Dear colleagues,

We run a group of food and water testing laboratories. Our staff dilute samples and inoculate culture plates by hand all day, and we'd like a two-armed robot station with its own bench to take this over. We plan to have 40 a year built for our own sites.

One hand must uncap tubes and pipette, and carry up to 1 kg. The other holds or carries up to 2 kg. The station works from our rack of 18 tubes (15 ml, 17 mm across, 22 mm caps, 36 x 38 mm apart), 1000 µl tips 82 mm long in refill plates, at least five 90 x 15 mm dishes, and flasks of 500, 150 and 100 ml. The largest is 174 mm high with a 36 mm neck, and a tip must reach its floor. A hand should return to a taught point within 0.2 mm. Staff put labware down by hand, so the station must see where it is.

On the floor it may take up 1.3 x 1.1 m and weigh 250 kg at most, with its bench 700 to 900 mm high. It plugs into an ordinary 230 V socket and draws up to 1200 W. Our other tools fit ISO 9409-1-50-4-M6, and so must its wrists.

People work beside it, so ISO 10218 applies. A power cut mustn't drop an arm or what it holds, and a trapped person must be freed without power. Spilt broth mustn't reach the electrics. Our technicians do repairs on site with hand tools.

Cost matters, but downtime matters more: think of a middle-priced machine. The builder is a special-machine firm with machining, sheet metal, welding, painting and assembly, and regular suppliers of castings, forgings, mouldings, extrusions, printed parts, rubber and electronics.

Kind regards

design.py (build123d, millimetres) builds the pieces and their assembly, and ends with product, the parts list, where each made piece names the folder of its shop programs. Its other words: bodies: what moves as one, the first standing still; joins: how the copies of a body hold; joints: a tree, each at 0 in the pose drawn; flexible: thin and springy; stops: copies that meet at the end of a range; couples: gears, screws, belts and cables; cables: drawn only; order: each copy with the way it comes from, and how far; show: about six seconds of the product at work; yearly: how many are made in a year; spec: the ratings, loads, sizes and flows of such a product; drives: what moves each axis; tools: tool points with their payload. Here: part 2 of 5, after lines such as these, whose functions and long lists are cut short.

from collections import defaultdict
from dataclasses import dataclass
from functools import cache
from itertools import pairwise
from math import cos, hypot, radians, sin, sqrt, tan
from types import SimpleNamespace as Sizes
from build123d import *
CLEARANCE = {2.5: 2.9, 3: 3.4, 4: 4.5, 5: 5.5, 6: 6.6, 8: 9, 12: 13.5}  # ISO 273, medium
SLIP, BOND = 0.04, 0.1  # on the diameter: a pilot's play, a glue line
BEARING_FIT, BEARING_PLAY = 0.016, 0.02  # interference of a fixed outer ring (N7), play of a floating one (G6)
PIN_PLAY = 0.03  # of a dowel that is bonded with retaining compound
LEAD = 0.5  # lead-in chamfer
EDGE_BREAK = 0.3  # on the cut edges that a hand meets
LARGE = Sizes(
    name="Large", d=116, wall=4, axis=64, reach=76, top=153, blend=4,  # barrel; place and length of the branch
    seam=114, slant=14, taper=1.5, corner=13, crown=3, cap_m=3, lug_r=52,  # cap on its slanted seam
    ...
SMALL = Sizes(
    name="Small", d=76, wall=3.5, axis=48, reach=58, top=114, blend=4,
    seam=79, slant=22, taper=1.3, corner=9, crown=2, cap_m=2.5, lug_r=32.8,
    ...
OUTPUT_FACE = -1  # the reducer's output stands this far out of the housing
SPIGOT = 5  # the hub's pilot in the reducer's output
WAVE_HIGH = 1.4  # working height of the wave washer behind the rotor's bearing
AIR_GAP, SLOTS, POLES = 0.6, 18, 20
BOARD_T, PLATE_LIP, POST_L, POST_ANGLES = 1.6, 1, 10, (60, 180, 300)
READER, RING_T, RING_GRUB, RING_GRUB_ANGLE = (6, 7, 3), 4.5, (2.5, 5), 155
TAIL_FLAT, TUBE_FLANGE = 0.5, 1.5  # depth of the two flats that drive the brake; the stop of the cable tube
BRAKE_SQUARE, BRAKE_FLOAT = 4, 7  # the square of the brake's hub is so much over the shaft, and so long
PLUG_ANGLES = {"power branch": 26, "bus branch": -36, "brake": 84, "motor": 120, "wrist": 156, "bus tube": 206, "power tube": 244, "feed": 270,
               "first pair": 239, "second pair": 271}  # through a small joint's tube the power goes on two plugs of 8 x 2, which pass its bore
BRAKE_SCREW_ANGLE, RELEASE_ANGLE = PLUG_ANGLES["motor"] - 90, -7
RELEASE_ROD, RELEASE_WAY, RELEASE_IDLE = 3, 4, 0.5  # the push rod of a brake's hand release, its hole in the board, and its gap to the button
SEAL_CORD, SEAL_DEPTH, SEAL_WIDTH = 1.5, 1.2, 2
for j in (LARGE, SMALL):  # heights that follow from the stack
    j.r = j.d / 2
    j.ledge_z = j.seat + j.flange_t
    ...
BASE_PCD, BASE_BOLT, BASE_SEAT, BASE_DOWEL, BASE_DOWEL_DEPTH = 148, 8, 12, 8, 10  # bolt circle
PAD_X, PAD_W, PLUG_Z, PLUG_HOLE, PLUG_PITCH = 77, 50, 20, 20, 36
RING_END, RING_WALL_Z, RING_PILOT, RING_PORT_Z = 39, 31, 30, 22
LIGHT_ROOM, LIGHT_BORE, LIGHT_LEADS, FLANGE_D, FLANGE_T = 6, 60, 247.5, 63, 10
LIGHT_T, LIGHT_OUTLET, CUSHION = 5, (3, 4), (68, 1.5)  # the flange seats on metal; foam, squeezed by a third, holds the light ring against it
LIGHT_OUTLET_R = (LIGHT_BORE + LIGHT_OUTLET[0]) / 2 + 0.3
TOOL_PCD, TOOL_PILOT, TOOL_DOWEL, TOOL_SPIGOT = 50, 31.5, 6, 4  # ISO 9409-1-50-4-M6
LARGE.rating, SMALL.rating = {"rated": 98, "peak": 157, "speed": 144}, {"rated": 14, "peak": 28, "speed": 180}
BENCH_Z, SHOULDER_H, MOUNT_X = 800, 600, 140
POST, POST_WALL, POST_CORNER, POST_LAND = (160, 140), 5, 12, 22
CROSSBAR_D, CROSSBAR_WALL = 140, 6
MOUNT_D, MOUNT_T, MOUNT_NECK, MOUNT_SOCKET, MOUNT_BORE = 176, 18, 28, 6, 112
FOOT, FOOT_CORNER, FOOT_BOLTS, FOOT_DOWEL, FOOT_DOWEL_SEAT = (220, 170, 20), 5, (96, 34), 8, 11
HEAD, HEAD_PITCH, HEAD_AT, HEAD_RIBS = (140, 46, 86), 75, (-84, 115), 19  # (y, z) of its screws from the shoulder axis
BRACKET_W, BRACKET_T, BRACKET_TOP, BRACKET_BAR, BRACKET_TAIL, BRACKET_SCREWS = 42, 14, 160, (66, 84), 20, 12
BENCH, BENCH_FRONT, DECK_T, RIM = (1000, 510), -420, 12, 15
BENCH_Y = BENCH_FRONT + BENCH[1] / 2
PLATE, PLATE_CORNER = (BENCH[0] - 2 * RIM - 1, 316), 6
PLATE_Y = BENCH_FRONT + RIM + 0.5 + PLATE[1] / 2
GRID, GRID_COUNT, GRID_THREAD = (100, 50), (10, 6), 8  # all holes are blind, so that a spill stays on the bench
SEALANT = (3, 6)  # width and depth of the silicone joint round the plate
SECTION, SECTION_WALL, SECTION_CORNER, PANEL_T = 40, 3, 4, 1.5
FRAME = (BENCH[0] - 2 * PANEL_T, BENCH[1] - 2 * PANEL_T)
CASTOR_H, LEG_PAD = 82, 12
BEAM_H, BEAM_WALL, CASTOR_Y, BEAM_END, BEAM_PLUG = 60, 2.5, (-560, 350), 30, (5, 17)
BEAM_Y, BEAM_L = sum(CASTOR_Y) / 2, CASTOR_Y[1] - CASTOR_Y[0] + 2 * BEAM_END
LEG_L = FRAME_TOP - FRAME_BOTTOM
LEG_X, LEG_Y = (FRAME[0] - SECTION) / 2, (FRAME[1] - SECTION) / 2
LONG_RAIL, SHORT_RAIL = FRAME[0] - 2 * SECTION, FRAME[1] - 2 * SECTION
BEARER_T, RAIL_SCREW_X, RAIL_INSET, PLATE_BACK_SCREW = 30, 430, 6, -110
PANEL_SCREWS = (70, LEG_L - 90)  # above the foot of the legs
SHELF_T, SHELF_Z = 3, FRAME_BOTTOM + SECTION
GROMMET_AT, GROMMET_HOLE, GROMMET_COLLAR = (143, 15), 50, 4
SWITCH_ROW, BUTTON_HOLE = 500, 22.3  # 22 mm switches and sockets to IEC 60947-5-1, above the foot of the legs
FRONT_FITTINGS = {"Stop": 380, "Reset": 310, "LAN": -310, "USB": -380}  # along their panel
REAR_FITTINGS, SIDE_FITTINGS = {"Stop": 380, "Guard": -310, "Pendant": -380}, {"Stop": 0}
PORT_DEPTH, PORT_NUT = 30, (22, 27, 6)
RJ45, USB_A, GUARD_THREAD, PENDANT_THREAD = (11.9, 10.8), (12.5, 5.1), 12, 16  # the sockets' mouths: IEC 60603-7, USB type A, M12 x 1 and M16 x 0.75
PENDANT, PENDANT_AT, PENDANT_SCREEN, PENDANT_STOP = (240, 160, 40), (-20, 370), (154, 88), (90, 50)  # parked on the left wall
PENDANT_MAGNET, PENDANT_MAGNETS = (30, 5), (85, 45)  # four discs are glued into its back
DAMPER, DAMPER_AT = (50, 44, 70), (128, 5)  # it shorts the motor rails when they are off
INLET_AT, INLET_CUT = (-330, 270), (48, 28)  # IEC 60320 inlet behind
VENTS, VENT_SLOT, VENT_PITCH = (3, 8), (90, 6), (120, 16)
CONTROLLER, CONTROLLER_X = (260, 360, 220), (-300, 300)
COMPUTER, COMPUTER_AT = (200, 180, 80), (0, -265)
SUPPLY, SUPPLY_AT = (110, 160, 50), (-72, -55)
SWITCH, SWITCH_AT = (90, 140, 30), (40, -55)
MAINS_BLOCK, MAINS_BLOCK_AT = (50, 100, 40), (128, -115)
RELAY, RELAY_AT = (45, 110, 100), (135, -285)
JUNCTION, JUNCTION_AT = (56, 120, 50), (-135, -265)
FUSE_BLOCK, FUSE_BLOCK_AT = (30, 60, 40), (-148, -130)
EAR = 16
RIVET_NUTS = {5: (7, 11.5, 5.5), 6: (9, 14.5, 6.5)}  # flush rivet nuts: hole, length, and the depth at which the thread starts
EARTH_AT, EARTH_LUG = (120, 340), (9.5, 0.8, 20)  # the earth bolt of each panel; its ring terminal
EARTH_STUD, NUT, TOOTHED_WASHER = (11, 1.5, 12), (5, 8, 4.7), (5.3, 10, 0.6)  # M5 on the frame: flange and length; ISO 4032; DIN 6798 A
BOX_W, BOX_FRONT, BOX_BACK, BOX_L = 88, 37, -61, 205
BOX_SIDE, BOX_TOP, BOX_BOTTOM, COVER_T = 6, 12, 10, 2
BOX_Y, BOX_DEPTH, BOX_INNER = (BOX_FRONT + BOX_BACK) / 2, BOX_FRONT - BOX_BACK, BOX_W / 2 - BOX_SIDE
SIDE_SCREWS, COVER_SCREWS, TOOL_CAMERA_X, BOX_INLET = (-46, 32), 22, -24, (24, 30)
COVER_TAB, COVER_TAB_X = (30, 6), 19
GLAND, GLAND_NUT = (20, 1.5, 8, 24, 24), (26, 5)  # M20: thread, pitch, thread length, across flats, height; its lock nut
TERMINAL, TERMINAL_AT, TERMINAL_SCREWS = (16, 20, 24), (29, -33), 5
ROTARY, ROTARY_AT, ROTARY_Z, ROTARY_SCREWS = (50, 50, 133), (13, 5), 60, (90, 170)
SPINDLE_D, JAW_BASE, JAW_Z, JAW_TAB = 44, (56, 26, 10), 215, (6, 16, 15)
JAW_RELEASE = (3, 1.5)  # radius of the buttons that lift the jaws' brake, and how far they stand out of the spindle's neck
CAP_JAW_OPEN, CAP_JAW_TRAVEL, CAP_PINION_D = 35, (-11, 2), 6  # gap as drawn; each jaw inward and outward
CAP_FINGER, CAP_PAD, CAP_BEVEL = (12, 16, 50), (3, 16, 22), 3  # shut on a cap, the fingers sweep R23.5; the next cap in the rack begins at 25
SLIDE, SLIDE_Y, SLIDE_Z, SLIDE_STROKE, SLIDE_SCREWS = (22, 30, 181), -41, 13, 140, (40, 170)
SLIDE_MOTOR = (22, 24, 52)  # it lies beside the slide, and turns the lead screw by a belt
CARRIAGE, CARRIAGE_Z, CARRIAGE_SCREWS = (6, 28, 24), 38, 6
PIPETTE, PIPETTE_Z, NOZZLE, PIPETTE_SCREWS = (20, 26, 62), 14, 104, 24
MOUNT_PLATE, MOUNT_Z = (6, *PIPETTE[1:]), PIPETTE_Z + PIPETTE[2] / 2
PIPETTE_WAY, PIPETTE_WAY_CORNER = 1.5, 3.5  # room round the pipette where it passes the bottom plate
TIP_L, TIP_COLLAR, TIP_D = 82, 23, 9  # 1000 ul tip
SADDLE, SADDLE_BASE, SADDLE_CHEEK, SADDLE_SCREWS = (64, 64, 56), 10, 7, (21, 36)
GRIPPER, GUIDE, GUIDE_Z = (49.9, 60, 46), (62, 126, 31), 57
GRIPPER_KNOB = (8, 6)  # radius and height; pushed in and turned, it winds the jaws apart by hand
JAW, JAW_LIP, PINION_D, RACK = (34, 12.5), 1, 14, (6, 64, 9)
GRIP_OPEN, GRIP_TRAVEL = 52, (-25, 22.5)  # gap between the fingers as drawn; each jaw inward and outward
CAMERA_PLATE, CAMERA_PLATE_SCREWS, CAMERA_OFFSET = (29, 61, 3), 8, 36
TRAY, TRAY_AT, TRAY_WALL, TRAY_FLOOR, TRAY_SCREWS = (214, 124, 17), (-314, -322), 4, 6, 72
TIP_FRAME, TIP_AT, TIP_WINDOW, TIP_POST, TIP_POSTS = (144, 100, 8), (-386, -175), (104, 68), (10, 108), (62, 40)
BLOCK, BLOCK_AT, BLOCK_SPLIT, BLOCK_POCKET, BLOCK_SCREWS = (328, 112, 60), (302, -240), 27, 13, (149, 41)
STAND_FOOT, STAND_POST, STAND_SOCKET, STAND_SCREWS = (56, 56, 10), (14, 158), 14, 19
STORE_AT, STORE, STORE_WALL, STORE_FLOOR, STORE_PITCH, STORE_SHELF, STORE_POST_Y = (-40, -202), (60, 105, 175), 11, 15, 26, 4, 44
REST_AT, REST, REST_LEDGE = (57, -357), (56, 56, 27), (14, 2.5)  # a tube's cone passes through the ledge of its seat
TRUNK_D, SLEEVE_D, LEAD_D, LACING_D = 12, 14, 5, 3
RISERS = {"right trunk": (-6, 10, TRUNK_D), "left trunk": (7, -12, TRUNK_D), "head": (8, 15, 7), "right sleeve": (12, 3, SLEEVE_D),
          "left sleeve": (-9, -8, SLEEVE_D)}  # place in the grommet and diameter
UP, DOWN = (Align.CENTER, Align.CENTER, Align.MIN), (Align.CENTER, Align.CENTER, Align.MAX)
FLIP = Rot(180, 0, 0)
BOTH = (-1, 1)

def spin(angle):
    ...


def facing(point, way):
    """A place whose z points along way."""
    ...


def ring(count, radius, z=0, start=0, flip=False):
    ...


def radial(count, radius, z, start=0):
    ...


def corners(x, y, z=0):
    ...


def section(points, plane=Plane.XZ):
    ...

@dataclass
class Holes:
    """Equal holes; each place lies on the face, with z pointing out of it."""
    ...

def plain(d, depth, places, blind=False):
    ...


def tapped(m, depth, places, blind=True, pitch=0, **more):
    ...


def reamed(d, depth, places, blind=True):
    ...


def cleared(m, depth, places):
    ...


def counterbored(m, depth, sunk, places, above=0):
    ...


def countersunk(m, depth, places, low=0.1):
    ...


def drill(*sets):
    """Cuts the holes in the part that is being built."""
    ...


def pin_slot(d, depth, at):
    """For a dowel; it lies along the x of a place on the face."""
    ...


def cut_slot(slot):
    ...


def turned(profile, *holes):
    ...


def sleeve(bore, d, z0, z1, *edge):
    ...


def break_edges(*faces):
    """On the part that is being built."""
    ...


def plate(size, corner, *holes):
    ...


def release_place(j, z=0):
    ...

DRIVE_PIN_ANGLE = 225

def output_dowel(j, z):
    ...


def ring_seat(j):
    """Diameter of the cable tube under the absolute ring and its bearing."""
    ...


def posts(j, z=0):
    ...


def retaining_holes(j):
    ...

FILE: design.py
def retaining_blank(j):
    """Three arms round a boss; the leads are tied to the arms."""
    with BuildPart() as piece:
        with BuildSketch():
            Circle(j.tube_bearing[1] / 2 + 4)
            for angle in POST_ANGLES:
                with Locations(spin(angle) * Pos(j.post_r / 2, 0)):
                    SlotCenterToCenter(j.post_r, 8)
            Circle(j.tube_bearing[1] / 2 - 1.2, mode=Mode.SUBTRACT)
        extrude(amount=j.plate_t)
    return piece.part


def retaining_plate(j):
    seat, deep = (j.tube_bearing[1] - BEARING_FIT) / 2, j.tube_bearing[2]
    with BuildPart() as piece:
        add(retaining_blank(j))
        revolve(section([(0, 0), (seat + LEAD, 0), (seat, LEAD), (seat, deep), (0, deep)]), Axis.Z, mode=Mode.SUBTRACT)
        drill(retaining_holes(j))
    return piece.part


def make_large_retaining_plate():
    return retaining_plate(LARGE)


def make_small_retaining_plate():
    return retaining_plate(SMALL)


# Bought parts of the joints
def gear_flange_holes(j):
    return cleared(j.gear_m, j.gear_t, ring(j.screws, j.gear_pcd / 2, j.seat - j.gear_t, 180 / j.screws, flip=True))


def make_reducer_housing(j):
    """Outer ring of the crossed roller bearing, circular spline and input cover."""
    body, race, spline, front = (j.body_d - SLIP) / 2, j.out_d / 2 + 0.3, j.spline_d / 2 + 0.3, j.seat - j.gear_t
    return turned([(race, 0.3), (body, 0.3, LEAD), (body, front), (j.gear_d / 2, front, 0.3), (j.gear_d / 2, j.seat, 0.3), (body, j.seat),
                   (body, j.body_end, LEAD), (j.input_bore / 2 + 2.3, j.body_end), (j.input_bore / 2 + 2.3, j.body_end - 4), (spline, j.body_end - 4),
                   (spline, j.seat + 4), (race, j.seat - 0.7)], gear_flange_holes(j))


def reducer_output_holes(j):
    return tapped(j.out_m, 2 * j.out_m - 0.5, ring(j.screws, j.out_pcd / 2, OUTPUT_FACE, flip=True))


def make_reducer_output(j):
    """Inner ring of the crossed roller bearing, with the flexspline's cup."""
    cup, bore = j.spline_d / 2, j.input_bore / 2 + 2.3
    return turned([(j.recess_d / 2, OUTPUT_FACE, LEAD), (j.out_d / 2, OUTPUT_FACE, LEAD), (j.out_d / 2, j.seat - 1), (cup, j.seat - 1), (cup, j.body_end - 4.5),
                   (cup - 0.8, j.body_end - 4.5), (cup - 0.8, j.seat - 1), (bore, j.seat - 1), (bore, OUTPUT_FACE + SPIGOT),
                   (j.recess_d / 2, OUTPUT_FACE + SPIGOT)], reducer_output_holes(j),
                  plain(j.dowel + PIN_PLAY, j.dowel_seat + 0.5, [output_dowel(j, OUTPUT_FACE)], blind=True))


def make_wave_generator(j):
    bore, shaft, cam, end, stub = j.input_bore / 2, j.input_bore / 2 + 2, j.spline_d / 2 - 1.1, j.body_end - 4.5, (j.input_d - SLIP) / 2
    with BuildPart() as piece:
        revolve(section([(bore, OUTPUT_FACE + SPIGOT + 0.5), (shaft, OUTPUT_FACE + SPIGOT + 0.5), (shaft, end - 7), (cam, end - 7), (cam, end), (shaft, end),
                         (shaft, j.body_end + 0.4), (stub, j.body_end + 0.4), (stub, j.input_end, 0.3), (bore, j.input_end)]), Axis.Z)
        with Locations(spin(DRIVE_PIN_ANGLE) * Pos(j.input_d / 2 - j.key_out - 0.2, 0, j.body_end + 1)):  # keyway
            Box(2 * j.key_out, j.key[0] + SLIP / 2, j.input_end, align=(Align.MIN, Align.CENTER, Align.MIN), mode=Mode.SUBTRACT)
    return piece.part


def make_stator_stack(j):
    with BuildPart() as piece:
        add(sleeve(j.gap_d, j.stator_d, 0, j.stack))
        with Locations(ring(SLOTS, j.gap_d / 2)):
            Box(2.4, 1.2, j.stack, align=UP, mode=Mode.SUBTRACT)
    return piece.part


def make_windings(j):
    outer, inner = j.stator_d / 2 - j.rim, j.gap_d / 2 + 1.3
    with BuildPart() as piece:
        for z in (-j.coil, j.stack):
            add(sleeve(2 * inner, 2 * outer, z, z + j.coil))
        ends = piece.edges().filter_by(GeomType.CIRCLE).group_by(Axis.Z)
        chamfer(ends[0] + ends[-1], 0.3 * j.coil)
        with Locations(ring(SLOTS, (outer + inner) / 2, -j.coil) + ring(SLOTS, (outer + inner) / 2, j.stack + j.coil)):
            Box(outer - inner + 2, 0.5 + j.stator_d / 150, 1.5 * j.coil, mode=Mode.SUBTRACT)  # between the coils
    return piece.part


def make_rotor(j):
    outer = j.gap_d / 2 - AIR_GAP
    with BuildPart() as piece:
        add(sleeve(j.rotor_bore, 2 * outer, -2, j.stack + 2))
        with Locations(ring(POLES, outer, -2)):
            Box(1.1 * (outer - j.rotor_bore / 2), 0.5, j.stack + 4, align=UP, mode=Mode.SUBTRACT)  # between the magnets
    return piece.part


def make_bearing_ring(size, outer):
    # The balls are drawn as a rib on the inner ring
    bore, d, width = size
    race, rib = (bore + 0.32 * (d - bore)) / 2 + 0.1 * outer, 0.1 * (d - bore)
    seat, half = (d if outer else bore) / 2, 0.15 * width + 0.05 * outer
    track = [(race + up, width / 2 + s * half) for up, s in ((0, -1), (rib, -1), (rib, 1), (0, 1))]
    return turned([(seat, 0, 0.3), (race, 0, 0.3), *track, (race, width, 0.3), (seat, width, 0.3)])


def make_wave_washer(j):
    """Three waves, at their working height."""
    bore, d, thick = j.wave
    rise = (WAVE_HIGH - thick) / 2
    rims = [Edge.make_spline([(r * cos(radians(a)), r * sin(radians(a)), rise + rise * cos(radians(3 * a))) for a in range(0, 360, 10)], periodic=True)
            for r in (bore / 2, d / 2)]
    with BuildPart() as piece:
        extrude(Face.make_surface_from_curves(*rims), amount=thick, dir=(0, 0, 1))
    return piece.part


def brake_holes(j):
    back = j.brake_z + j.brake_t
    return (counterbored(j.brake_m, j.brake_t, j.brake_t - j.brake_l + j.rear_t - 1, ring(2, j.brake_pcd / 2, back, BRAKE_SCREW_ANGLE)),
            tapped(3, 7, posts(j, back)))


def make_brake_body(j):
    """Friction flange with its pilot, armature and coil, closed round the disc. The motor's leads are laid into a slot in its rim."""
    z, bore, disc, r, pilot = j.brake_z, j.tail_d / 2 + 3.5, j.brake_pcd / 2 - 3.5, j.brake_d / 2, (j.bearing[1] - BEARING_PLAY) / 2
    back, tip = z + j.brake_t, j.button_z - RELEASE_IDLE
    with BuildPart() as piece:
        revolve(section([(bore, j.spigot_z), (pilot, j.spigot_z, 0.2), (pilot, z), (r, z), (r, z + 2), (r - 0.6, z + 2), (r - 0.6, z + 5), (r, z + 5),
                         (r, back, LEAD), (bore, back), (bore, z + 5), (disc, z + 5), (disc, z + 2), (bore, z + 2)]), Axis.Z)
        with BuildSketch(Plane(Pos(0, 0, z) * spin(PLUG_ANGLES["motor"]))):
            SlotCenterPoint((r, 0), (j.lead_r, 0), j.lead_slot)
        extrude(amount=j.brake_t, mode=Mode.SUBTRACT)
        # Pushed in by 1, the rod lifts the armature by a rocker, and the springs bring it back; it is drawn as part of the body
        add(release_place(j) * turned([(0, back), (RELEASE_ROD / 2, back), (RELEASE_ROD / 2, tip, LEAD), (0, tip)]))
        drill(*brake_holes(j))
    return piece.part


def brake_square(j, play=0):
    with BuildSketch(Plane.XY.offset(j.brake_z)) as square:
        Circle(j.tail_d / 2 + 3 + play)
        Rectangle(*[j.tail_d + BRAKE_SQUARE + 2 * play] * 2, mode=Mode.INTERSECT)
    return square.sketch


def make_brake_hub(j):
    """It has two flats in its bore, and lies between the shaft's shoulder and the encoder ring."""
    with BuildPart() as piece:
        extrude(brake_square(j), amount=BRAKE_FLOAT)
        with Locations((0, 0, j.brake_z)):
            Cylinder((j.tail_d + BRAKE_SQUARE - 1) / 2, j.commutation_z - j.brake_z, align=UP)
        with BuildSketch():
            Circle(j.tail_d / 2)
            Rectangle(j.tail_d - 2 * TAIL_FLAT, 2 * j.tail_d, mode=Mode.INTERSECT)
        extrude(amount=j.board_z, mode=Mode.SUBTRACT)
    return piece.part


def make_brake_disc(j):
    """It floats 2 either way on the hub's square, so that the springs clamp both of its faces."""
    with BuildPart() as piece:
        with Locations((0, 0, j.brake_z + 3.5)):
            Cylinder(j.brake_pcd / 2 - 4, 2.7)
        extrude(brake_square(j, SLIP), amount=BRAKE_FLOAT, mode=Mode.SUBTRACT)
    return piece.part


def commutation_ring_hole(j):
    """Its set screw bears on a flat of the shaft, so that the ring keeps its angle to the magnets."""
    return tapped(RING_GRUB[0], (j.ring_d - j.tail_d) / 2, radial(1, j.ring_d / 2, j.commutation_z + RING_T / 2), blind=False)


def make_commutation_ring(j):
    with BuildPart() as piece:
        add(sleeve(j.tail_d, j.ring_d, j.commutation_z, j.commutation_z + RING_T))
        drill(commutation_ring_hole(j))
    return piece.part


def absolute_ring_hole(j):
    return tapped(RING_GRUB[0], (j.ring_d - ring_seat(j)) / 2, radial(1, j.ring_d / 2, j.absolute_z + RING_T / 2), blind=False)


def make_absolute_ring(j):
    with BuildPart() as piece:
        add(sleeve(ring_seat(j), j.ring_d, j.absolute_z, j.absolute_z + RING_T))
        drill(absolute_ring_hole(j))
    return piece.part


def make_encoder_reader():
    return plate(READER, 0.5)


def make_hub_seal(j):
    # Squeezed by a fifth in its groove; drawn with its round cord
    with BuildPart() as piece:
        Torus((j.recess_d - 2.5 + SEAL_CORD) / 2, SEAL_CORD / 2)
    return piece.part


def make_light_ring():
    """The outlet of its leads stands in their hole in the wrist ring, and keeps it from turning."""
    back, (d, length) = RING_END + LIGHT_ROOM - LIGHT_T, LIGHT_OUTLET
    with BuildPart() as piece:
        add(sleeve(LIGHT_BORE, SMALL.d, back, back + LIGHT_T))
        with Locations(ring(1, LIGHT_OUTLET_R, back, LIGHT_LEADS)):
            Cylinder(d / 2, length, align=DOWN)
    return piece.part


def make_light_cushion():
    return sleeve(CUSHION[0], SMALL.d, 0, CUSHION[1])


def make_wrist_button():
    return turned([(0, -11), (6, -11), (6, 0), (7.5, 0), (7.5, 2, 0.6), (5, 2), (5, 3.5, 0.8), (0, 3.5)])


def make_wrist_socket():
    return turned([(0, -11), (4, -11), (4, 0), (6, 0), (6, 3), (5, 3), (5, 9, 0.5), (0, 9)])


def base_socket_holes():
    return cleared(3, 3, [Pos(0, s * PLUG_PITCH / 2, 3) for s in BOTH])


def make_base_socket():
    with BuildPart() as piece:
        add(plate((28, PLUG_PITCH + 10, 3), 5, base_socket_holes()))
        add(plate((25, 25, 16), 3))
        with Locations((0, 0, 6)):  # the lugs that the plug's lever takes
            Box(31, 14, 10, align=UP)
    return piece.part


def make_base_plug():
    with BuildPart() as piece:
        add(Pos(0, 0, 16) * plate((27, 27, 44), 4))
        with Locations((0, 0, 16)):
            Box(32, 14, 14, align=UP)
        with BuildSketch(Plane.YZ):  # locking lever: two cheeks, a bail and a thumb bar
            Polygon((5, 17), (14, 17), (22, 8), (25, 8), (27, 35), (23, 35), (5, 24), align=None)
        extrude(amount=16, both=True)
        with Locations((0, 13.5, 10.5)):
            Box(28, 20, 30, align=(Align.CENTER, Align.MIN, Align.MIN), mode=Mode.SUBTRACT)
        Box(28, PLUG_PITCH + 8, 16, align=UP, mode=Mode.SUBTRACT)
        with Locations((0, 26, 32)):
            Cylinder(4, 30, rotation=(0, 90, 0))
        with BuildSketch(Plane.XY.offset(60)):  # gland
            RegularPolygon(13, 6)
        extrude(amount=13)
    return piece.part


# ================================================================ column and head; their origin is the middle of the shoulder axis
def foot_holes():
    return counterbored(12, FOOT[2], 12.5, corners(*FOOT_BOLTS, FOOT[2])), reamed(FOOT_DOWEL, FOOT[2], [Pos(s * FOOT_BOLTS[0], 0, FOOT[2]) for s in BOTH],
            blind=False), plain(10, FOOT[2], [Pos(0, 0, FOOT[2])])


def make_column_foot():
    with BuildPart() as piece:
        add(plate(FOOT, FOOT_CORNER))
        break_edges(piece.faces().sort_by(Axis.Z)[-1])
        drill(*foot_holes())
    return piece.part


def make_column_post():
    with BuildPart() as piece:
        with BuildSketch(Plane.XY.offset(FOOT[2] - SHOULDER_H)):
            RectangleRounded(*POST, POST_CORNER)
            RectangleRounded(POST[0] - 2 * POST_WALL, POST[1] - 2 * POST_WALL, POST_CORNER - POST_WALL, mode=Mode.SUBTRACT)
        extrude(amount=SHOULDER_H - FOOT[2] - POST_LAND)
        Cylinder(CROSSBAR_D / 2, 2 * POST[0], rotation=(0, 90, 0), mode=Mode.SUBTRACT)  # cope
        with BuildSketch(Plane.YZ):  # broken edges of the two lands
            with Locations([(s * POST[1] / 2, -POST_LAND) for s in BOTH]):
                RegularPolygon(EDGE_BREAK, 4)
        extrude(amount=POST[0] / 2, both=True, mode=Mode.SUBTRACT)
    return piece.part


CROSSBAR_END = MOUNT_X - MOUNT_NECK + MOUNT_SOCKET


def crossbar_holes():
    return tapped(6, CROSSBAR_WALL, [Pos(s * BRACKET_SCREWS, 0, CROSSBAR_D / 2) for s in BOTH], blind=False), plain(10, CROSSBAR_WALL,
            [FLIP * Pos(0, 0, CROSSBAR_D / 2)])


def make_crossbar():
    with BuildPart() as piece:
        with BuildSketch(Plane.YZ):
            Circle(CROSSBAR_D / 2)
            Circle(CROSSBAR_D / 2 - CROSSBAR_WALL, mode=Mode.SUBTRACT)
        extrude(amount=CROSSBAR_END, both=True)
        drill(*crossbar_holes())
    return piece.part


def mount_profile():
    socket = CROSSBAR_D / 2 + 0.2
    return [(MOUNT_BORE / 2, 0, 1), (MOUNT_D / 2, 0, 1), (MOUNT_D / 2, -MOUNT_T, 1), (socket + 8, -MOUNT_T - 3), (socket + 4, -MOUNT_NECK),
            (socket, -MOUNT_NECK, LEAD), (socket, MOUNT_SOCKET - MOUNT_NECK), (MOUNT_BORE / 2, MOUNT_SOCKET - MOUNT_NECK)]


def mount_holes():
    return tapped(BASE_BOLT, 15, ring(4, BASE_PCD / 2, 0, 45)), reamed(BASE_DOWEL, 11, ring(2, BASE_PCD / 2, 0, 90))


def make_mount_flange():
    return turned(mount_profile(), *mount_holes())


# The head camera's screw face: y is the way it looks, z points to the bracket
HEAD_SEAT = Location(Plane(origin=(0, *HEAD_AT), x_dir=(1, 0, 0), z_dir=(0, sin(radians(HEAD_PITCH)), -cos(radians(HEAD_PITCH)))))


def bracket_holes():
    sides = [Pos(s * BRACKET_SCREWS, 0, 0) for s in BOTH]
    return counterbored(6, BRACKET_BAR[1] - BRACKET_BAR[0], 5, [at * Pos(0, 0, BRACKET_BAR[1]) for at in sides]), cleared(5, BRACKET_T,
            [HEAD_SEAT * at * Pos(0, 0, BRACKET_T) for at in sides])


def make_head_bracket():
    (low, high), lean = BRACKET_BAR, 1 / tan(radians(HEAD_PITCH))
    front, thick = lambda z: HEAD_AT[0] + (z - HEAD_AT[1]) * lean, BRACKET_T / sin(radians(HEAD_PITCH))
    with BuildPart() as piece:
        with BuildSketch(Plane.YZ) as side:
            Polygon((front(low), low), (BRACKET_TAIL + 10, low), (BRACKET_TAIL + 10, high), (front(high) + thick, high),
                    (front(BRACKET_TOP) + thick, BRACKET_TOP), (front(BRACKET_TOP), BRACKET_TOP), align=None)
            fillet(side.vertices().group_by(Axis.Y)[1].sort_by(Axis.X)[0], 9)
            fillet(side.vertices().group_by(Axis.Y)[-1], 4)
            Circle(CROSSBAR_D / 2, mode=Mode.SUBTRACT)
        extrude(amount=BRACKET_W / 2, both=True)
        drill(*bracket_holes())
    return piece.part


HEAD_SHIFT, HEAD_GLAND = 34, 12  # its middle, ahead of its screws; the gland of its lead
HEAD_OUTLET = facing((33, HEAD_SHIFT - HEAD[2] / 2 - HEAD_GLAND, -HEAD[1] / 2), (0, -1, 0))


def head_camera_holes():
    return tapped(5, 8, [Pos(s * BRACKET_SCREWS, 0, 0) for s in BOTH])


def make_head_camera():
    w, h, length = HEAD
    with BuildPart() as piece:
        with Locations((0, HEAD_SHIFT, 0)):
            Box(w, length, h, align=DOWN)
        chamfer(piece.edges(), 2)
        with Locations((0, HEAD_SHIFT - 2, -h)):
            Box(w - 10, length - 11, 2, mode=Mode.SUBTRACT)  # the ribbed cover lies in a frame
            with GridLocations((w - 16) / (HEAD_RIBS - 1), 1, HEAD_RIBS, 1):
                Box(3.4, length - 14, 6, mode=Mode.SUBTRACT)  # cooling ribs
        with Locations((0, HEAD_SHIFT + length / 2, -h / 2)):
            Box(w - 16, 2, h - 12, mode=Mode.SUBTRACT)  # front pane in its bezel
        with Locations([facing((x, HEAD_SHIFT + length / 2, -h / 2), (0, 1, 0)) for x in (-45, 0, 45)]):
            Cylinder(10, 4, mode=Mode.SUBTRACT)  # windows
        with Locations([facing((-w / 2, y, -h / 2), (-1, 0, 0)) for y in (12, 36)]):
            Cylinder(7.5, 12, align=UP)  # capped sockets for power and trigger
        with Locations(facing((0, HEAD_SHIFT - length / 2, -h / 2), (0, -1, 0))):
            Cone(11, 7, 9, align=UP)  # vent plug
        with Locations(HEAD_OUTLET):
            Cone(13, 8, HEAD_GLAND, align=DOWN)
        with Locations((0, HEAD_SHIFT - 2, -h)):  # the screw of the ribbed cover, in its boss
            Cylinder(6, 3, align=UP)
            Cylinder(4, 1.5, align=UP, mode=Mode.SUBTRACT)
        drill(head_camera_holes())
    return piece.part


# ================================================================ cabinet and bench
def square_tube(length, *holes):
    with BuildPart() as piece:
        with BuildSketch():
            RectangleRounded(SECTION, SECTION, SECTION_CORNER)
            RectangleRounded(SECTION - 2 * SECTION_WALL, SECTION - 2 * SECTION_WALL, SECTION_CORNER - SECTION_WALL, mode=Mode.SUBTRACT)
        extrude(amount=length)
        drill(*holes)
    return piece.part


def rivet_holes(m, places):
    return Holes(places, RIVET_NUTS[m][0], SECTION_WALL, sink=RIVET_NUTS[m][0] + 1)


def leg_holes():
    return rivet_holes(5, [at for z in PANEL_SCREWS for at in radial(4, SECTION / 2, z)[:2]])


def make_leg():
    return square_tube(LEG_L, leg_holes())


def long_rail_holes():
    return rivet_holes(6, [facing((SECTION / 2, RAIL_INSET, LONG_RAIL / 2 + x), (1, 0, 0)) for x in (-RAIL_SCREW_X, 0, RAIL_SCREW_X)])


def make_long_rail():
    return square_tube(LONG_RAIL, long_rail_holes())


def make_short_rail():
    return square_tube(SHORT_RAIL)


def beam_holes():
    """Room for the castors' studs."""
    return plain(14, BEAM_WALL, [Pos(0, y - BEAM_Y, -BEAM_H / 2) * FLIP for y in CASTOR_Y])


def make_base_beam():
    with BuildPart() as piece:
        with BuildSketch(Plane.XZ):
            RectangleRounded(SECTION, BEAM_H, SECTION_CORNER)
            RectangleRounded(SECTION - 2 * BEAM_WALL, BEAM_H - 2 * BEAM_WALL, SECTION_CORNER - BEAM_WALL, mode=Mode.SUBTRACT)
        extrude(amount=BEAM_L / 2, both=True)
        drill(beam_holes())
    return piece.part


def make_beam_plug():
    # Its ribs are drawn as one sleeve
    head, deep = BEAM_PLUG
    with BuildPart() as piece:
        add(plate((SECTION, BEAM_H, head), SECTION_CORNER))
        with BuildSketch():
            RectangleRounded(SECTION - 2 * BEAM_WALL, BEAM_H - 2 * BEAM_WALL, SECTION_CORNER - BEAM_WALL)
            RectangleRounded(SECTION - 10, BEAM_H - 10, 1, mode=Mode.SUBTRACT)
        extrude(amount=-deep)
    return piece.part


def leg_pad_holes():
    return tapped(12, LEG_PAD, [Pos(0, 0, LEG_PAD)], blind=False)


def make_leg_pad():
    return plate((SECTION, SECTION, LEG_PAD), SECTION_CORNER, leg_pad_holes())


def bearer_holes():
    return (tapped(12, 20, [Pos(0, s * FOOT_BOLTS[1], 0) for s in BOTH]), reamed(FOOT_DOWEL, 12, [Pos(0, 0, 0)]),
            tapped(6, 16, [Pos(0, PLATE_BACK_SCREW, 0)]))


def make_bearer():
    with BuildPart() as piece:
        with Locations((0, BENCH_Y, 0)):
            Box(SECTION, SHORT_RAIL, BEARER_T, align=DOWN)
        drill(*bearer_holes())
    return piece.part


def rail_screws(side, z):
    """Over the front (-1) or the rear (1) rail."""
    return [Pos(x, BENCH_Y + side * (LEG_Y - RAIL_INSET), z) for x in (-RAIL_SCREW_X, 0, RAIL_SCREW_X)]


def deck_holes():
    return countersunk(6, DECK_T, rail_screws(1, DECK_T))


def make_deck():
    with BuildPart() as piece:
        with BuildSketch():
            with Locations((0, BENCH_Y)):
                RectangleRounded(*BENCH, 4)
            with Locations((0, PLATE_Y)):
                RectangleRounded(*[side + 2 * SEALANT[0] for side in PLATE], PLATE_CORNER + SEALANT[0], mode=Mode.SUBTRACT)
            with Locations(corners(*FOOT_BOLTS)):
                Circle(7, mode=Mode.SUBTRACT)
            with Locations([(s * FOOT_BOLTS[0], 0) for s in BOTH]):
                Circle(6, mode=Mode.SUBTRACT)
            with Locations(GROMMET_AT):
                Circle(GROMMET_HOLE / 2, mode=Mode.SUBTRACT)
        extrude(amount=DECK_T)
        break_edges(piece.faces().sort_by(Axis.Z)[-1])
        drill(deck_holes())
    return piece.part


def fixture_screws():
    """Where the fixtures are screwed to the bench plate."""
    spots = [(TRAY_AT, TRAY_SCREWS, 0), (TIP_AT, TIP_POSTS[0], 0), (STORE_AT, STAND_SCREWS, STAND_SCREWS), (REST_AT, STAND_SCREWS, STAND_SCREWS),
             (BLOCK_AT, *BLOCK_SCREWS)]
    return [(x + s * dx, y + s * dy) for (x, y), dx, dy in spots for s in BOTH]


def bench_plate_holes():
    fixings = rail_screws(-1, DECK_T) + [Pos(s * FOOT_BOLTS[0], PLATE_BACK_SCREW, DECK_T) for s in BOTH]
    taken = fixture_screws() + [(at.position.X, at.position.Y) for at in fixings]
    grid = [((i - (GRID_COUNT[0] - 1) / 2) * GRID[0], PLATE_Y + (k - (GRID_COUNT[1] - 1) / 2) * GRID[1]) for i in range(GRID_COUNT[0])
            for k in range(GRID_COUNT[1])]
    free = [(x, y) for x, y in grid if all(hypot(x - a, y - b) > 16 for a, b in taken)]
    return countersunk(6, DECK_T, fixings), tapped(6, GRID_THREAD, [Pos(x, y, DECK_T) for x, y in fixture_screws() + free], sink=6 + 2 * EDGE_BREAK)


def make_bench_plate():
    with BuildPart() as piece:
        with BuildSketch():
            with Locations((0, PLATE_Y)):
                RectangleRounded(*PLATE, PLATE_CORNER)
        extrude(amount=DECK_T)
        break_edges(piece.faces().sort_by(Axis.Z)[-1])
        drill(*bench_plate_holes())
    return piece.part


def bead(size, corner, height):
    """Silicone round a rounded rectangle."""
    with BuildPart() as piece:
        with BuildSketch():
            RectangleRounded(size[0] + 2 * SEALANT[0], size[1] + 2 * SEALANT[0], corner + SEALANT[0])
            RectangleRounded(size[0], size[1], corner, mode=Mode.SUBTRACT)
        extrude(amount=height)
    return piece.part


def make_plate_sealant():
    return bead(PLATE, PLATE_CORNER, SEALANT[1])


def make_foot_sealant():
    with BuildPart() as piece:
        add(bead(FOOT, FOOT_CORNER, SEALANT[0]))
        chamfer(piece.faces().sort_by(Axis.Z)[-1].outer_wire().edges(), SEALANT[0] - 0.5)
    return piece.part


def panel_screws(half):
    return [(s * half, z) for s in BOTH for z in PANEL_SCREWS]


def panel(width, half, vents=False, rounds=(), cuts=()):
    """x runs along the cabinet, y up from the foot of the legs, z outward."""
    with BuildPart() as piece:
        with BuildSketch():
            RectangleRounded(width, LEG_L, 1, align=(Align.CENTER, Align.MIN))
            with Locations(panel_screws(half)):
                Circle(3, mode=Mode.SUBTRACT)
            for at, d in ((EARTH_AT, CLEARANCE[5]), *rounds):
                with Locations(at):
                    Circle(d / 2, mode=Mode.SUBTRACT)
            for at, size in cuts:
                with Locations(at):
                    RectangleRounded(*size, 1, mode=Mode.SUBTRACT)
            if vents:
                with Locations((0, LEG_L / 3)):
                    with GridLocations(*VENT_PITCH, *VENTS):
                        SlotOverall(*VENT_SLOT, mode=Mode.SUBTRACT)
        extrude(amount=PANEL_T)
        break_edges(*piece.faces().filter_by(Plane.XY))
    return piece.part


def fitting_holes(fittings):
    return [((x, SWITCH_ROW), BUTTON_HOLE) for x in fittings.values()]


def make_front_panel():
    return panel(BENCH[0], LEG_X, rounds=fitting_holes(FRONT_FITTINGS))


def make_rear_panel():
    return panel(BENCH[0], LEG_X, vents=True, rounds=fitting_holes(REAR_FITTINGS), cuts=[(INLET_AT, INLET_CUT)])

def make_side_panel():
    return panel(FRAME[1] - 1, LEG_Y, vents=True, rounds=fitting_holes(SIDE_FITTINGS))


def ears(size):
    return [Pos(0, s * (size[1] + EAR) / 2, 0) for s in BOTH]


CABINET_UNITS = [("Arm controller", CONTROLLER, (x, BENCH_Y))
                 for x in CONTROLLER_X] + [("Vision computer", COMPUTER, COMPUTER_AT), ("Tool supply", SUPPLY, SUPPLY_AT),
                                           ("Network switch", SWITCH, SWITCH_AT), ("Mains block", MAINS_BLOCK, MAINS_BLOCK_AT),
                                           ("Safety relay", RELAY, RELAY_AT), ("Tool junction", JUNCTION, JUNCTION_AT), ("Braking unit", DAMPER, DAMPER_AT),
                                           ("Fuse block", FUSE_BLOCK, FUSE_BLOCK_AT)]


def shelf_holes():
    return cleared(6, SHELF_T, rail_screws(-1, SHELF_T) + rail_screws(1, SHELF_T)), rivet_holes(5,
            [Pos(*at, SHELF_T) * ear for _, size, at in CABINET_UNITS for ear in ears(size)])


def make_shelf():
    with BuildPart() as piece:
        with BuildSketch():
            with Locations((0, BENCH_Y)):
                RectangleRounded(LONG_RAIL - 16, FRAME[1] - 4, 5)
        extrude(amount=SHELF_T)
        drill(*shelf_holes())
    return piece.part


def make_cabinet_unit(size):
    w, depth, h = size
    with BuildPart() as piece:
        add(plate((w, depth + 2 * EAR, 2), 3, cleared(5, 2, [at * Pos(0, 0, 2) for at in ears(size)])))
        add(plate(size, 4))
        with Locations((0, 0, h / 2)):
            with GridLocations(w, depth / 10, 2, 8):
                Box(4, depth / 20, 0.6 * h, mode=Mode.SUBTRACT)  # vents in the sides, under a closed top
    return piece.part


def make_castor():
    """Levelling castor, standing on its screwed-down foot; the stud points up from z = 0."""
    with BuildPart() as piece:
        revolve(section([(0, 14), (6, 14, LEAD), (6, 0), (30, 0, 3), (34, -45), (20, -45), (20, -58), (8, -58), (8, 12 - CASTOR_H), (22, 12 - CASTOR_H, 3),
                         (22, -CASTOR_H), (0, -CASTOR_H)]), Axis.Z)
        with Locations((-36, 0, -34)):
            Box(44, 34, 36)
        with Locations((-48, 0, 28 - CASTOR_H)):
            Cylinder(25, 25, rotation=(90, 0, 0))
    return piece.part


def make_grommet():
    """A closed plug with a raised collar, slit to a tight hole for each cable, and bedded in silicone."""
    r = (GROMMET_HOLE - BOND) / 2
    return turned([(0, -DECK_T), (r, -DECK_T, LEAD), (r, 0), (r + 3, 0), (r + 3, GROMMET_COLLAR, 1), (0, GROMMET_COLLAR)],
                  *[plain(d, DECK_T + GROMMET_COLLAR, [Pos(x, y, GROMMET_COLLAR)]) for x, y, d in RISERS.values()])


def make_earth_stud():
    flange, thick, length = EARTH_STUD
    return turned([(0, 0), (flange / 2, 0), (flange / 2, thick), (2.5, thick), (2.5, length, LEAD), (0, length)])


def make_toothed_washer():
    return sleeve(*TOOTHED_WASHER[:2], 0, TOOTHED_WASHER[2])


def make_earth_lug():
    """Ring terminal; its barrel points along x."""
    d, thick, length = EARTH_LUG
    with BuildPart() as piece:
        with BuildSketch():
            Circle(d / 2)
            Rectangle(length / 2, 4, align=(Align.MIN, Align.CENTER))
            Circle(CLEARANCE[5] / 2, mode=Mode.SUBTRACT)
        extrude(amount=thick)
        with Locations(facing((length / 2 - 1, 0, 2), (1, 0, 0))):
            Cylinder(2.5, length / 2 + 1, align=UP)
    return piece.part


def make_stop_button():
    return turned([(0, -13), (11, -13), (11, 0), (15, 0), (15, 11, 1), (9, 11), (9, 20), (20, 20, 1), (20, 36, 7), (0, 36)])


def make_reset_button():
    return turned([(0, -13), (11, -13), (11, 0), (15, 0), (15, 11, 1), (11.5, 11), (11.5, 10), (0, 10)])


def make_port(*mouth):
    """A socket for a 22 mm hole, its collar on z = 0; its mouth is rectangular or round."""
    with BuildPart() as piece:
        revolve(section([(0, -PORT_DEPTH), (9, -PORT_DEPTH, 1), (9, -13), (11, -13, LEAD), (11, 0), (14.5, 0), (14.5, 5, 1), (0, 5)]), Axis.Z)
        with BuildSketch(Plane.XY.offset(5)):
            if len(mouth) > 1:
                Rectangle(*mouth)
            else:
                Circle(mouth[0] / 2)
        extrude(amount=-12, mode=Mode.SUBTRACT)
    return piece.part


def make_pendant_plug():
    return turned([(0, -4), (PENDANT_THREAD / 2, -4, LEAD), (PENDANT_THREAD / 2, 5), (11, 5, LEAD), (11, 20, LEAD), (9, 20), (9, 40), (6, 50), (0, 50)])


def pendant_magnets():
    return [Pos(s * PENDANT_MAGNETS[0], t * PENDANT_MAGNETS[1]) for s in BOTH for t in BOTH]


def make_pendant():
    """Its back on z = 0; the lead leaves toward -y."""
    w, h, thick = PENDANT
    with BuildPart() as piece:
        add(plate(PENDANT, 18))
        fillet(piece.edges().group_by(Axis.Z)[-1], 6)
        with Locations((-25, 0, thick)):
            Box(*PENDANT_SCREEN, 3, mode=Mode.SUBTRACT)
        with Locations([(PENDANT_STOP[0], y, thick) for y in (5, -22, -49)]):
            Cylinder(9, 6)  # start, pause and reset
        with Locations((-w / 2, 0, thick / 2)):
            Box(10, 60, 16)  # enabling switch
        with Locations(facing((0, -h / 2, thick / 2), (0, -1, 0))):
            Cone(10, 6, 25, align=UP)  # bend relief
        with Locations((*PENDANT_STOP, thick)):
            Cylinder(11, 13, align=DOWN, mode=Mode.SUBTRACT)
        with Locations(pendant_magnets()):
            Cylinder(PENDANT_MAGNET[0] / 2 + 0.1, PENDANT_MAGNET[1], align=UP, mode=Mode.SUBTRACT)
    return piece.part


def make_pendant_magnet():
    with BuildPart() as piece:
        Cylinder(PENDANT_MAGNET[0] / 2, PENDANT_MAGNET[1], align=UP)
    return piece.part


def make_stop_contacts():
    """Ring nut with a contact block."""
    with BuildPart() as piece:
        add(sleeve(22, 29, -14, -PANEL_T))
        add(Pos(0, 0, -50) * plate((30, 38, 36), 2))
    return piece.part


def make_mains_inlet():
    with BuildPart() as piece:
        add(Pos(0, 0, -40) * plate((INLET_CUT[0] - 0.2, INLET_CUT[1] - 0.2, 40), 1.2))
        add(plate((INLET_CUT[0] + 4, INLET_CUT[1] + 4, 2.5), 2))
        with Locations((0, 0, -PANEL_T)):  # catches
            Box(INLET_CUT[0] + 1, 8, 3, align=DOWN)
        with Locations((9, 0, 2.5)):
            Box(24, 17, 18, align=DOWN, mode=Mode.SUBTRACT)
        with Locations((-14, 0, 2.5)):  # rocker
            Box(11, 19, 4, align=UP)
    return piece.part


# ================================================================ right tool: box with rotary gripper, slide and pipette
def tool_holes(depth):
    """ISO 9409-1-50-4-M6, on a plate that lies on the tool face."""
    return counterbored(6, depth, depth - 4, ring(4, TOOL_PCD / 2, depth, 45))


def tool_slot():
    return pin_slot(TOOL_DOWEL, 6, ring(1, TOOL_PCD / 2, flip=True)[0])


def tool_spigot():
    return turned([(0, -TOOL_SPIGOT), ((TOOL_PILOT - SLIP) / 2, -TOOL_SPIGOT, LEAD), ((TOOL_PILOT - SLIP) / 2, 0), (0, 0)])


def side_screws(side, x, z):
    return [facing((side * x, y, z), (side, 0, 0)) for y in SIDE_SCREWS]


def cover_screws():
    return [Pos(0, BOX_Y, 0) * spin(a) * facing((s * COVER_SCREWS, BOX_DEPTH / 2, BOX_TOP / 2), (0, 1, 0)) for a in (0, 180) for s in BOTH]


def terminal_screws(z):
    return [Pos(TERMINAL_AT[0], TERMINAL_AT[1] + s * TERMINAL_SCREWS, z) for s in BOTH]


def terminal_holes():
    return cleared(3, TERMINAL[2], terminal_screws(BOX_TOP + TERMINAL[2]))


def make_terminal_block():
    with BuildPart() as piece:
        add(Pos(*TERMINAL_AT, BOX_TOP) * plate(TERMINAL, 1))
        drill(terminal_holes())
    return piece.part


def box_top_holes():
    return (tool_holes(BOX_TOP), tapped(3, 7.5, terminal_screws(BOX_TOP)), tapped(4, 9, [at for s in BOTH for at in side_screws(s, BOX_INNER, BOX_TOP / 2)]),
            tapped(3, 7, cover_screws()))


def make_box_top():
    with BuildPart() as piece:
        with Locations((0, BOX_Y, 0)):
            Box(2 * BOX_INNER, BOX_DEPTH, BOX_TOP, align=UP)
        add(tool_spigot())
        drill(*box_top_holes())
        cut_slot(tool_slot())
    return piece.part


SLIDE_X = -BOX_INNER + SLIDE[0]  # the face of the slide on which its carriage runs
PLATE_X = SLIDE_X + CARRIAGE[0]
PIPETTE_X = PLATE_X + MOUNT_PLATE[0] + PIPETTE[0] / 2


def camera_seat_right():
    """On the back of the bottom plate; y runs up the box."""
    return Location(Plane(origin=(TOOL_CAMERA_X, BOX_BACK - COVER_T, BOX_L - BOX_BOTTOM / 2), x_dir=(-1, 0, 0), z_dir=(0, -1, 0)))


def box_bottom_holes():
    camera = [camera_seat_right() * Pos(s * CAMERA_PLATE_SCREWS, 0, -COVER_T) for s in BOTH]
    return tapped(4, 9, [at for s in BOTH for at in side_screws(s, BOX_INNER, BOX_L - BOX_BOTTOM / 2)]), tapped(4, 8, camera)


def make_box_bottom():
    with BuildPart() as piece:
        with BuildSketch(Plane.XY.offset(BOX_L - BOX_BOTTOM)):
            with Locations((0, BOX_Y)):
                Rectangle(2 * BOX_INNER, BOX_DEPTH)
            with Locations((ROTARY_AT[0] + BOX_INNER, ROTARY_AT[1])):  # open to the side, to slide over the spindle
                SlotCenterToCenter(2 * BOX_INNER, SPINDLE_D + 2, mode=Mode.SUBTRACT)
            wide = MOUNT_PLATE[0] + PIPETTE[0]
            with Locations((PLATE_X + wide / 2, BOX_BACK)):  # the way of the pipette and its mount, open to the back
                RectangleRounded(wide + 2 * PIPETTE_WAY, 2 * (SLIDE_Y - BOX_BACK + PIPETTE_WAY) + PIPETTE[1], PIPETTE_WAY_CORNER, mode=Mode.SUBTRACT)
        extrude(amount=BOX_BOTTOM)
        drill(*box_bottom_holes())
    return piece.part


def unit_screws(side, x):
    if side > 0:
        return [facing((x, ROTARY_AT[1] + s * 15, z), (1, 0, 0)) for s in BOTH for z in ROTARY_SCREWS]
    return [facing((-x, SLIDE_Y, z), (-1, 0, 0)) for z in SLIDE_SCREWS]


def box_side_holes(side):
    return countersunk(4, BOX_SIDE,
                       side_screws(side, BOX_W / 2, BOX_TOP / 2) + unit_screws(side, BOX_W / 2) + side_screws(side, BOX_W / 2, BOX_L - BOX_BOTTOM / 2))


def box_side(side):
    with BuildPart() as piece:
        with Locations((side * (BOX_INNER + BOX_SIDE / 2), BOX_Y, 0)):
            Box(BOX_SIDE, BOX_DEPTH, BOX_L + 2, align=UP)
        drill(box_side_holes(side))
    return piece.part


def make_gripper_side():
    return box_side(1)


def make_slide_side():
    return box_side(-1)


def cover_places():
    """The middle of each cover's top edge on the face of the box: x across, y down the box, z outward."""
    return [Pos(0, BOX_Y, 0) * spin(a) * Location(Plane(origin=(0, BOX_DEPTH / 2, 0), x_dir=(-1, 0, 0), z_dir=(0, 1, 0))) for a in (0, 180)]


def cover(*more, tab=False):
    with BuildPart() as piece:
        with BuildSketch():
            RectangleRounded(BOX_W, BOX_L + 2, 1, align=(Align.CENTER, Align.MIN))
            if tab:
                with Locations((COVER_TAB_X, BOX_L + 2)):
                    RectangleRounded(COVER_TAB[0], 2 * COVER_TAB[1], 1)
            with Locations([(s * COVER_SCREWS, BOX_TOP / 2) for s in BOTH]):
                Circle(CLEARANCE[3] / 2, mode=Mode.SUBTRACT)
            for at, d in more:
                with Locations(at):
                    Circle(d / 2, mode=Mode.SUBTRACT)
        extrude(amount=COVER_T)
    return piece.part


def make_front_cover():
    return cover(tab=True)


def make_rear_cover():
    return cover((BOX_INLET, GLAND[0] + 0.4), *[((TOOL_CAMERA_X + s * CAMERA_PLATE_SCREWS, BOX_L - BOX_BOTTOM / 2), CLEARANCE[4]) for s in BOTH])


def make_gland():
    """Its shoulder on z = 0; the dome nut closes a rubber ring on the sleeve."""
    thread, _, length, flats, height = GLAND
    with BuildPart() as piece:
        revolve(section([(0, -length), (thread / 2, -length, LEAD), (thread / 2, height - 13), (flats / 2, height - 13), (flats / 2, height, 3),
                         (0, height)]), Axis.Z)
        for z, thick in ((0, 4), (height - 13, 7)):
            with BuildSketch(Plane.XY.offset(z)):
                RegularPolygon(flats / 2 + 0.1, 6, major_radius=False, rotation=30)
            extrude(amount=thick)
        Cylinder(SLEEVE_D / 2, 2 * height, mode=Mode.SUBTRACT)
    return piece.part


def rotary_holes():
    return tapped(4, 8, unit_screws(1, BOX_INNER))


def make_rotary_body():
    with BuildPart() as piece:
        add(Pos(*ROTARY_AT, ROTARY_Z) * plate(ROTARY, 5))
        with Locations((*ROTARY_AT, ROTARY_Z + ROTARY[2])):
            Cylinder(SPINDLE_D / 2 - 1.7, 40.3, align=DOWN, mode=Mode.SUBTRACT)
        drill(rotary_holes())
    return piece.part


def make_rotary_spindle():
    """Turning head with the guide of the jaws; origin on its axis."""
    low = ROTARY_Z + ROTARY[2]
    with BuildPart() as piece:
        revolve(section([(0, low - 40), (SPINDLE_D / 2 - 2, low - 40), (SPINDLE_D / 2 - 2, low + 0.5), (SPINDLE_D / 2, low + 0.5), (SPINDLE_D / 2, JAW_Z),
                         (0, JAW_Z)]), Axis.Z)
        add(Pos(0, 0, JAW_Z) * plate(JAW_BASE, 2))
        with Locations([facing((0, s * SPINDLE_D / 2, (BOX_L + 2 + JAW_Z) / 2), (0, s, 0)) for s in BOTH]):  # hand release, under the box
            Cylinder(JAW_RELEASE[0], 2 * JAW_RELEASE[1])
        inner, outer = CAP_JAW_OPEN / 2 + CAP_JAW_TRAVEL[0], CAP_JAW_OPEN / 2 + JAW_TAB[0] + CAP_JAW_TRAVEL[1]
        with Locations([(s * (inner + outer) / 2, 0, JAW_Z + 4) for s in BOTH]):
            Box(outer - inner, JAW_TAB[1] + 4.2, 3.2, align=UP, mode=Mode.SUBTRACT)
            Box(outer - inner, JAW_TAB[1] + 0.2, JAW_BASE[2], align=UP, mode=Mode.SUBTRACT)
        with Locations((0, 0, JAW_Z + 0.8)):  # room of the racks
            Box(2 * outer, 2 * CAP_PINION_D + 0.2, 3.2, align=UP, mode=Mode.SUBTRACT)
        with Locations((0, 0, JAW_Z + 1)):
            Cylinder(1.6, 9.2, align=DOWN, mode=Mode.SUBTRACT)
    return piece.part


def make_rotary_pinion():
    return turned([(0, JAW_Z - 8), (1.5, JAW_Z - 8), (1.5, JAW_Z + 1), (CAP_PINION_D / 2 - 0.1, JAW_Z + 1), (CAP_PINION_D / 2 - 0.1, JAW_Z + 3.8),
                   (0, JAW_Z + 3.8)])


def cap_finger_screws(x):
    return [facing((x, 0, z), (1, 0, 0)) for z in (4.2, 11.4)]


def make_rotary_jaw():
    """Origin where the finger's gripping face meets the guide; x points outward."""
    with BuildPart() as piece:
        with Locations((JAW_TAB[0] / 2, 0, 0)):
            with Locations((0, 0, 4.1 - JAW_BASE[2])):
                Box(JAW_TAB[0], JAW_TAB[1] + 4, 3, align=UP)
                Box(JAW_TAB[0], JAW_TAB[1], JAW_TAB[2] + JAW_BASE[2] - 4.1, align=UP)
        with Locations((JAW_TAB[0], 0.75 * CAP_PINION_D, 1 - JAW_BASE[2])):  # rack
            Box(28, CAP_PINION_D / 2, 2.8, align=(Align.MAX, Align.CENTER, Align.MIN))
            Box(JAW_TAB[0], CAP_PINION_D / 2, 4, align=(Align.MAX, Align.CENTER, Align.MIN))
        drill(rotary_jaw_holes())
    return piece.part


def rotary_jaw_holes():
    return tapped(3, JAW_TAB[0], cap_finger_screws(JAW_TAB[0]), blind=False)


def cap_finger_holes():
    w, depth, length = CAP_FINGER
    return countersunk(3, w - JAW_TAB[0], cap_finger_screws(w)), plain(3, depth, [facing((w / 2, depth / 2, length - 14), (0, 1, 0))])


def make_cap_finger():
    w, depth, length = CAP_FINGER
    with BuildPart() as piece:
        outline = [(JAW_TAB[0], 0.4), (w, 0.4), (w, length, 1), (CAP_PAD[0], length), (CAP_PAD[0], length - CAP_PAD[2] - 2), (0, length - CAP_PAD[2] - 2),
                   (0, JAW_TAB[2] + 2), (JAW_TAB[0], JAW_TAB[2] + 2)]
        extrude(section(outline), amount=depth / 2, both=True)
        bevelled = [(0, -depth / 2), (w, -depth / 2, CAP_BEVEL), (w, depth / 2, CAP_BEVEL), (0, depth / 2)]
        extrude(section(bevelled, Plane.XY), amount=length, mode=Mode.INTERSECT)
        drill(*cap_finger_holes())
    return piece.part


def make_cap_pad():
    return plate((CAP_PAD[2], CAP_PAD[1], CAP_PAD[0]), 1)


def slide_holes():
    return tapped(4, 8, unit_screws(-1, BOX_INNER))


def make_slide_body():
    with BuildPart() as piece:
        with Locations((SLIDE_X - SLIDE[0] / 2, SLIDE_Y, SLIDE_Z)):
            Box(*SLIDE, align=UP)
            with Locations((0, (SLIDE[1] + SLIDE_MOTOR[1]) / 2)):
                Box(*SLIDE_MOTOR, align=UP)
        with Locations((SLIDE_X, SLIDE_Y, CARRIAGE_Z - CARRIAGE[2] / 2)):  # the way of the nut
            Box(16, 12.2, CARRIAGE[2] + SLIDE_STROKE, align=UP, mode=Mode.SUBTRACT)
            with Locations((-6, 0, 0)):
                Box(4.2, 18.2, CARRIAGE[2] + SLIDE_STROKE, align=UP, mode=Mode.SUBTRACT)
        drill(slide_holes())
    return piece.part


def carriage_screws(x):
    return [facing((x, SLIDE_Y, CARRIAGE_Z + s * CARRIAGE_SCREWS), (1, 0, 0)) for s in BOTH]


def carriage_holes():
    return tapped(4, 8, carriage_screws(PLATE_X))


def make_carriage():
    with BuildPart() as piece:
        with Locations((PLATE_X, SLIDE_Y, CARRIAGE_Z)):
            for thick, wide in ((CARRIAGE[0] - 0.3, CARRIAGE[1]), (CARRIAGE[0] + 7.9, 12)):
                Box(thick, wide, CARRIAGE[2], align=(Align.MAX, Align.CENTER, Align.CENTER))
        with Locations((SLIDE_X - 6, SLIDE_Y, CARRIAGE_Z)):
            Box(3.8, 18, CARRIAGE[2])
        drill(carriage_holes())
    return piece.part


def pipette_screws(x):
    return [facing((x, SLIDE_Y, MOUNT_Z + s * PIPETTE_SCREWS), (1, 0, 0)) for s in BOTH]


def pipette_mount_holes():
    face = PLATE_X + MOUNT_PLATE[0]
    return countersunk(4, MOUNT_PLATE[0], carriage_screws(face)), tapped(4, MOUNT_PLATE[0], pipette_screws(face), blind=False)


def make_pipette_mount():
    with BuildPart() as piece:
        with BuildSketch(Plane.YZ.offset(PLATE_X)):
            with Locations((SLIDE_Y, MOUNT_Z)):
                RectangleRounded(*MOUNT_PLATE[1:], 3)
        extrude(amount=MOUNT_PLATE[0])
        drill(*pipette_mount_holes())
    return piece.part


NOZZLE_END = PIPETTE_Z + PIPETTE[2] + NOZZLE


def pipette_holes():
    return counterbored(4, PIPETTE[0], 6, pipette_screws(PIPETTE_X + PIPETTE[0] / 2))


def make_pipette():
    with BuildPart() as piece:
        add(Pos(PIPETTE_X, SLIDE_Y, PIPETTE_Z) * plate(PIPETTE, 2))
        add(Pos(PIPETTE_X, SLIDE_Y, NOZZLE_END) * turned([(0, -NOZZLE), (5.5, -NOZZLE), (5.5, -8), (3.9, -8), (3.4, 0, LEAD), (0, 0)]))  # barrel in its ejector sleeve, and tip cone
        drill(pipette_holes())
    return piece.part


def make_tip():
    """Its mouth on z = 0, its point down."""
    return turned([(3.9, 0), (TIP_D / 2, 0), (TIP_D / 2, -TIP_COLLAR), (3.7, -TIP_COLLAR), (3.4, -TIP_COLLAR - 20), (0.8, -TIP_L), (0.4, -TIP_L),
                   (2.9, -TIP_COLLAR - 20), (3.1, -TIP_COLLAR + 2), (3.4, -8)])


# ================================================================ left tool: parallel gripper
def saddle_screws(x):
    return [facing((s * x, k * SADDLE_SCREWS[0], SADDLE_SCREWS[1]), (s, 0, 0)) for s in BOTH for k in BOTH]


def camera_seat_left():
    """On the lower cheek; y runs toward the fingers."""
    return Location(Plane(origin=(SADDLE[0] / 2, 0, SADDLE[2] - 8), x_dir=(0, 1, 0), z_dir=(1, 0, 0)))


def saddle_holes():
    return (tool_holes(SADDLE_BASE), countersunk(4, SADDLE_CHEEK, saddle_screws(SADDLE[0] / 2)),
            tapped(4, SADDLE_CHEEK, [camera_seat_left() * Pos(s * CAMERA_PLATE_SCREWS, 0, 0) for s in BOTH], blind=False))


def make_gripper_saddle():
    with BuildPart() as piece:
        Box(*SADDLE, align=UP)
        with Locations((0, 0, SADDLE_BASE)):
            Box(SADDLE[0] - 2 * SADDLE_CHEEK, SADDLE[1], SADDLE[2], align=UP, mode=Mode.SUBTRACT)
        add(tool_spigot())
        drill(*saddle_holes())
        cut_slot(tool_slot())
    return piece.part


RACK_Z, JAW_FACE = GUIDE_Z + 8, GUIDE_Z + GUIDE[2] + 7


def gripper_holes():
    return tapped(4, 8, saddle_screws(GRIPPER[0] / 2))


def make_gripper_motor():
    with BuildPart() as piece:
        add(Pos(0, 0, GUIDE_Z - GRIPPER[2]) * plate(GRIPPER, 3))
        with Locations(facing((0, -GRIPPER[1] / 2, GUIDE_Z - GRIPPER[2] / 2), (0, -1, 0))):  # hand release
            Cylinder(*GRIPPER_KNOB, align=UP)
        with Locations(facing((0, GRIPPER[1] / 2, GUIDE_Z - 16), (0, 1, 0))):  # elbow plug
            add(plate((22, 22, 14), 4))
            add(plate((28, 28, 2), 3))
            with Locations(corners(11.5, 11.5)):
                Cylinder(1.9, 4, align=UP)  # its screws
        with Locations([(s * (GRIPPER[0] / 2 - 6), k * GRIPPER[1] / 2, GUIDE_Z - GRIPPER[2] / 2) for s in BOTH for k in BOTH]):
            Box(0.8, 1.2, GRIPPER[2], mode=Mode.SUBTRACT)  # seams of the side covers
        with Locations((0, 0, GUIDE_Z)):
            Cylinder(3.1, 15, align=DOWN, mode=Mode.SUBTRACT)
        drill(gripper_holes())
    return piece.part


def make_gripper_guide():
    with BuildPart() as piece:
        add(Pos(0, 0, GUIDE_Z) * plate(GUIDE, 4))
        with Locations((0, 0, RACK_Z - 0.2)):
            Box(JAW[0] + 6.2, GUIDE[1] - 6, 18.3, align=UP, mode=Mode.SUBTRACT)
            Box(JAW[0] + 0.2, GUIDE[1] - 6, GUIDE[2], align=UP, mode=Mode.SUBTRACT)
        Cylinder(3.1, JAW_FACE, align=UP, mode=Mode.SUBTRACT)
    return piece.part


def make_gripper_pinion():
    return turned([(0, GUIDE_Z - 14.8), (3, GUIDE_Z - 14.8), (3, RACK_Z), (PINION_D / 2 - 0.1, RACK_Z), (PINION_D / 2 - 0.1, RACK_Z + RACK[2] - 0.5),
                   (0, RACK_Z + RACK[2] - 0.5)])


JAW_Y = GRIP_OPEN / 2  # the gripping face, as drawn
JAW_MIDDLE = JAW_Y - JAW_LIP + JAW[1] / 2


def finger_screws(z):
    return [Pos(s * 10, JAW_MIDDLE, z) for s in BOTH]


def gripper_jaw_holes():
    return tapped(4, 9, finger_screws(JAW_FACE))
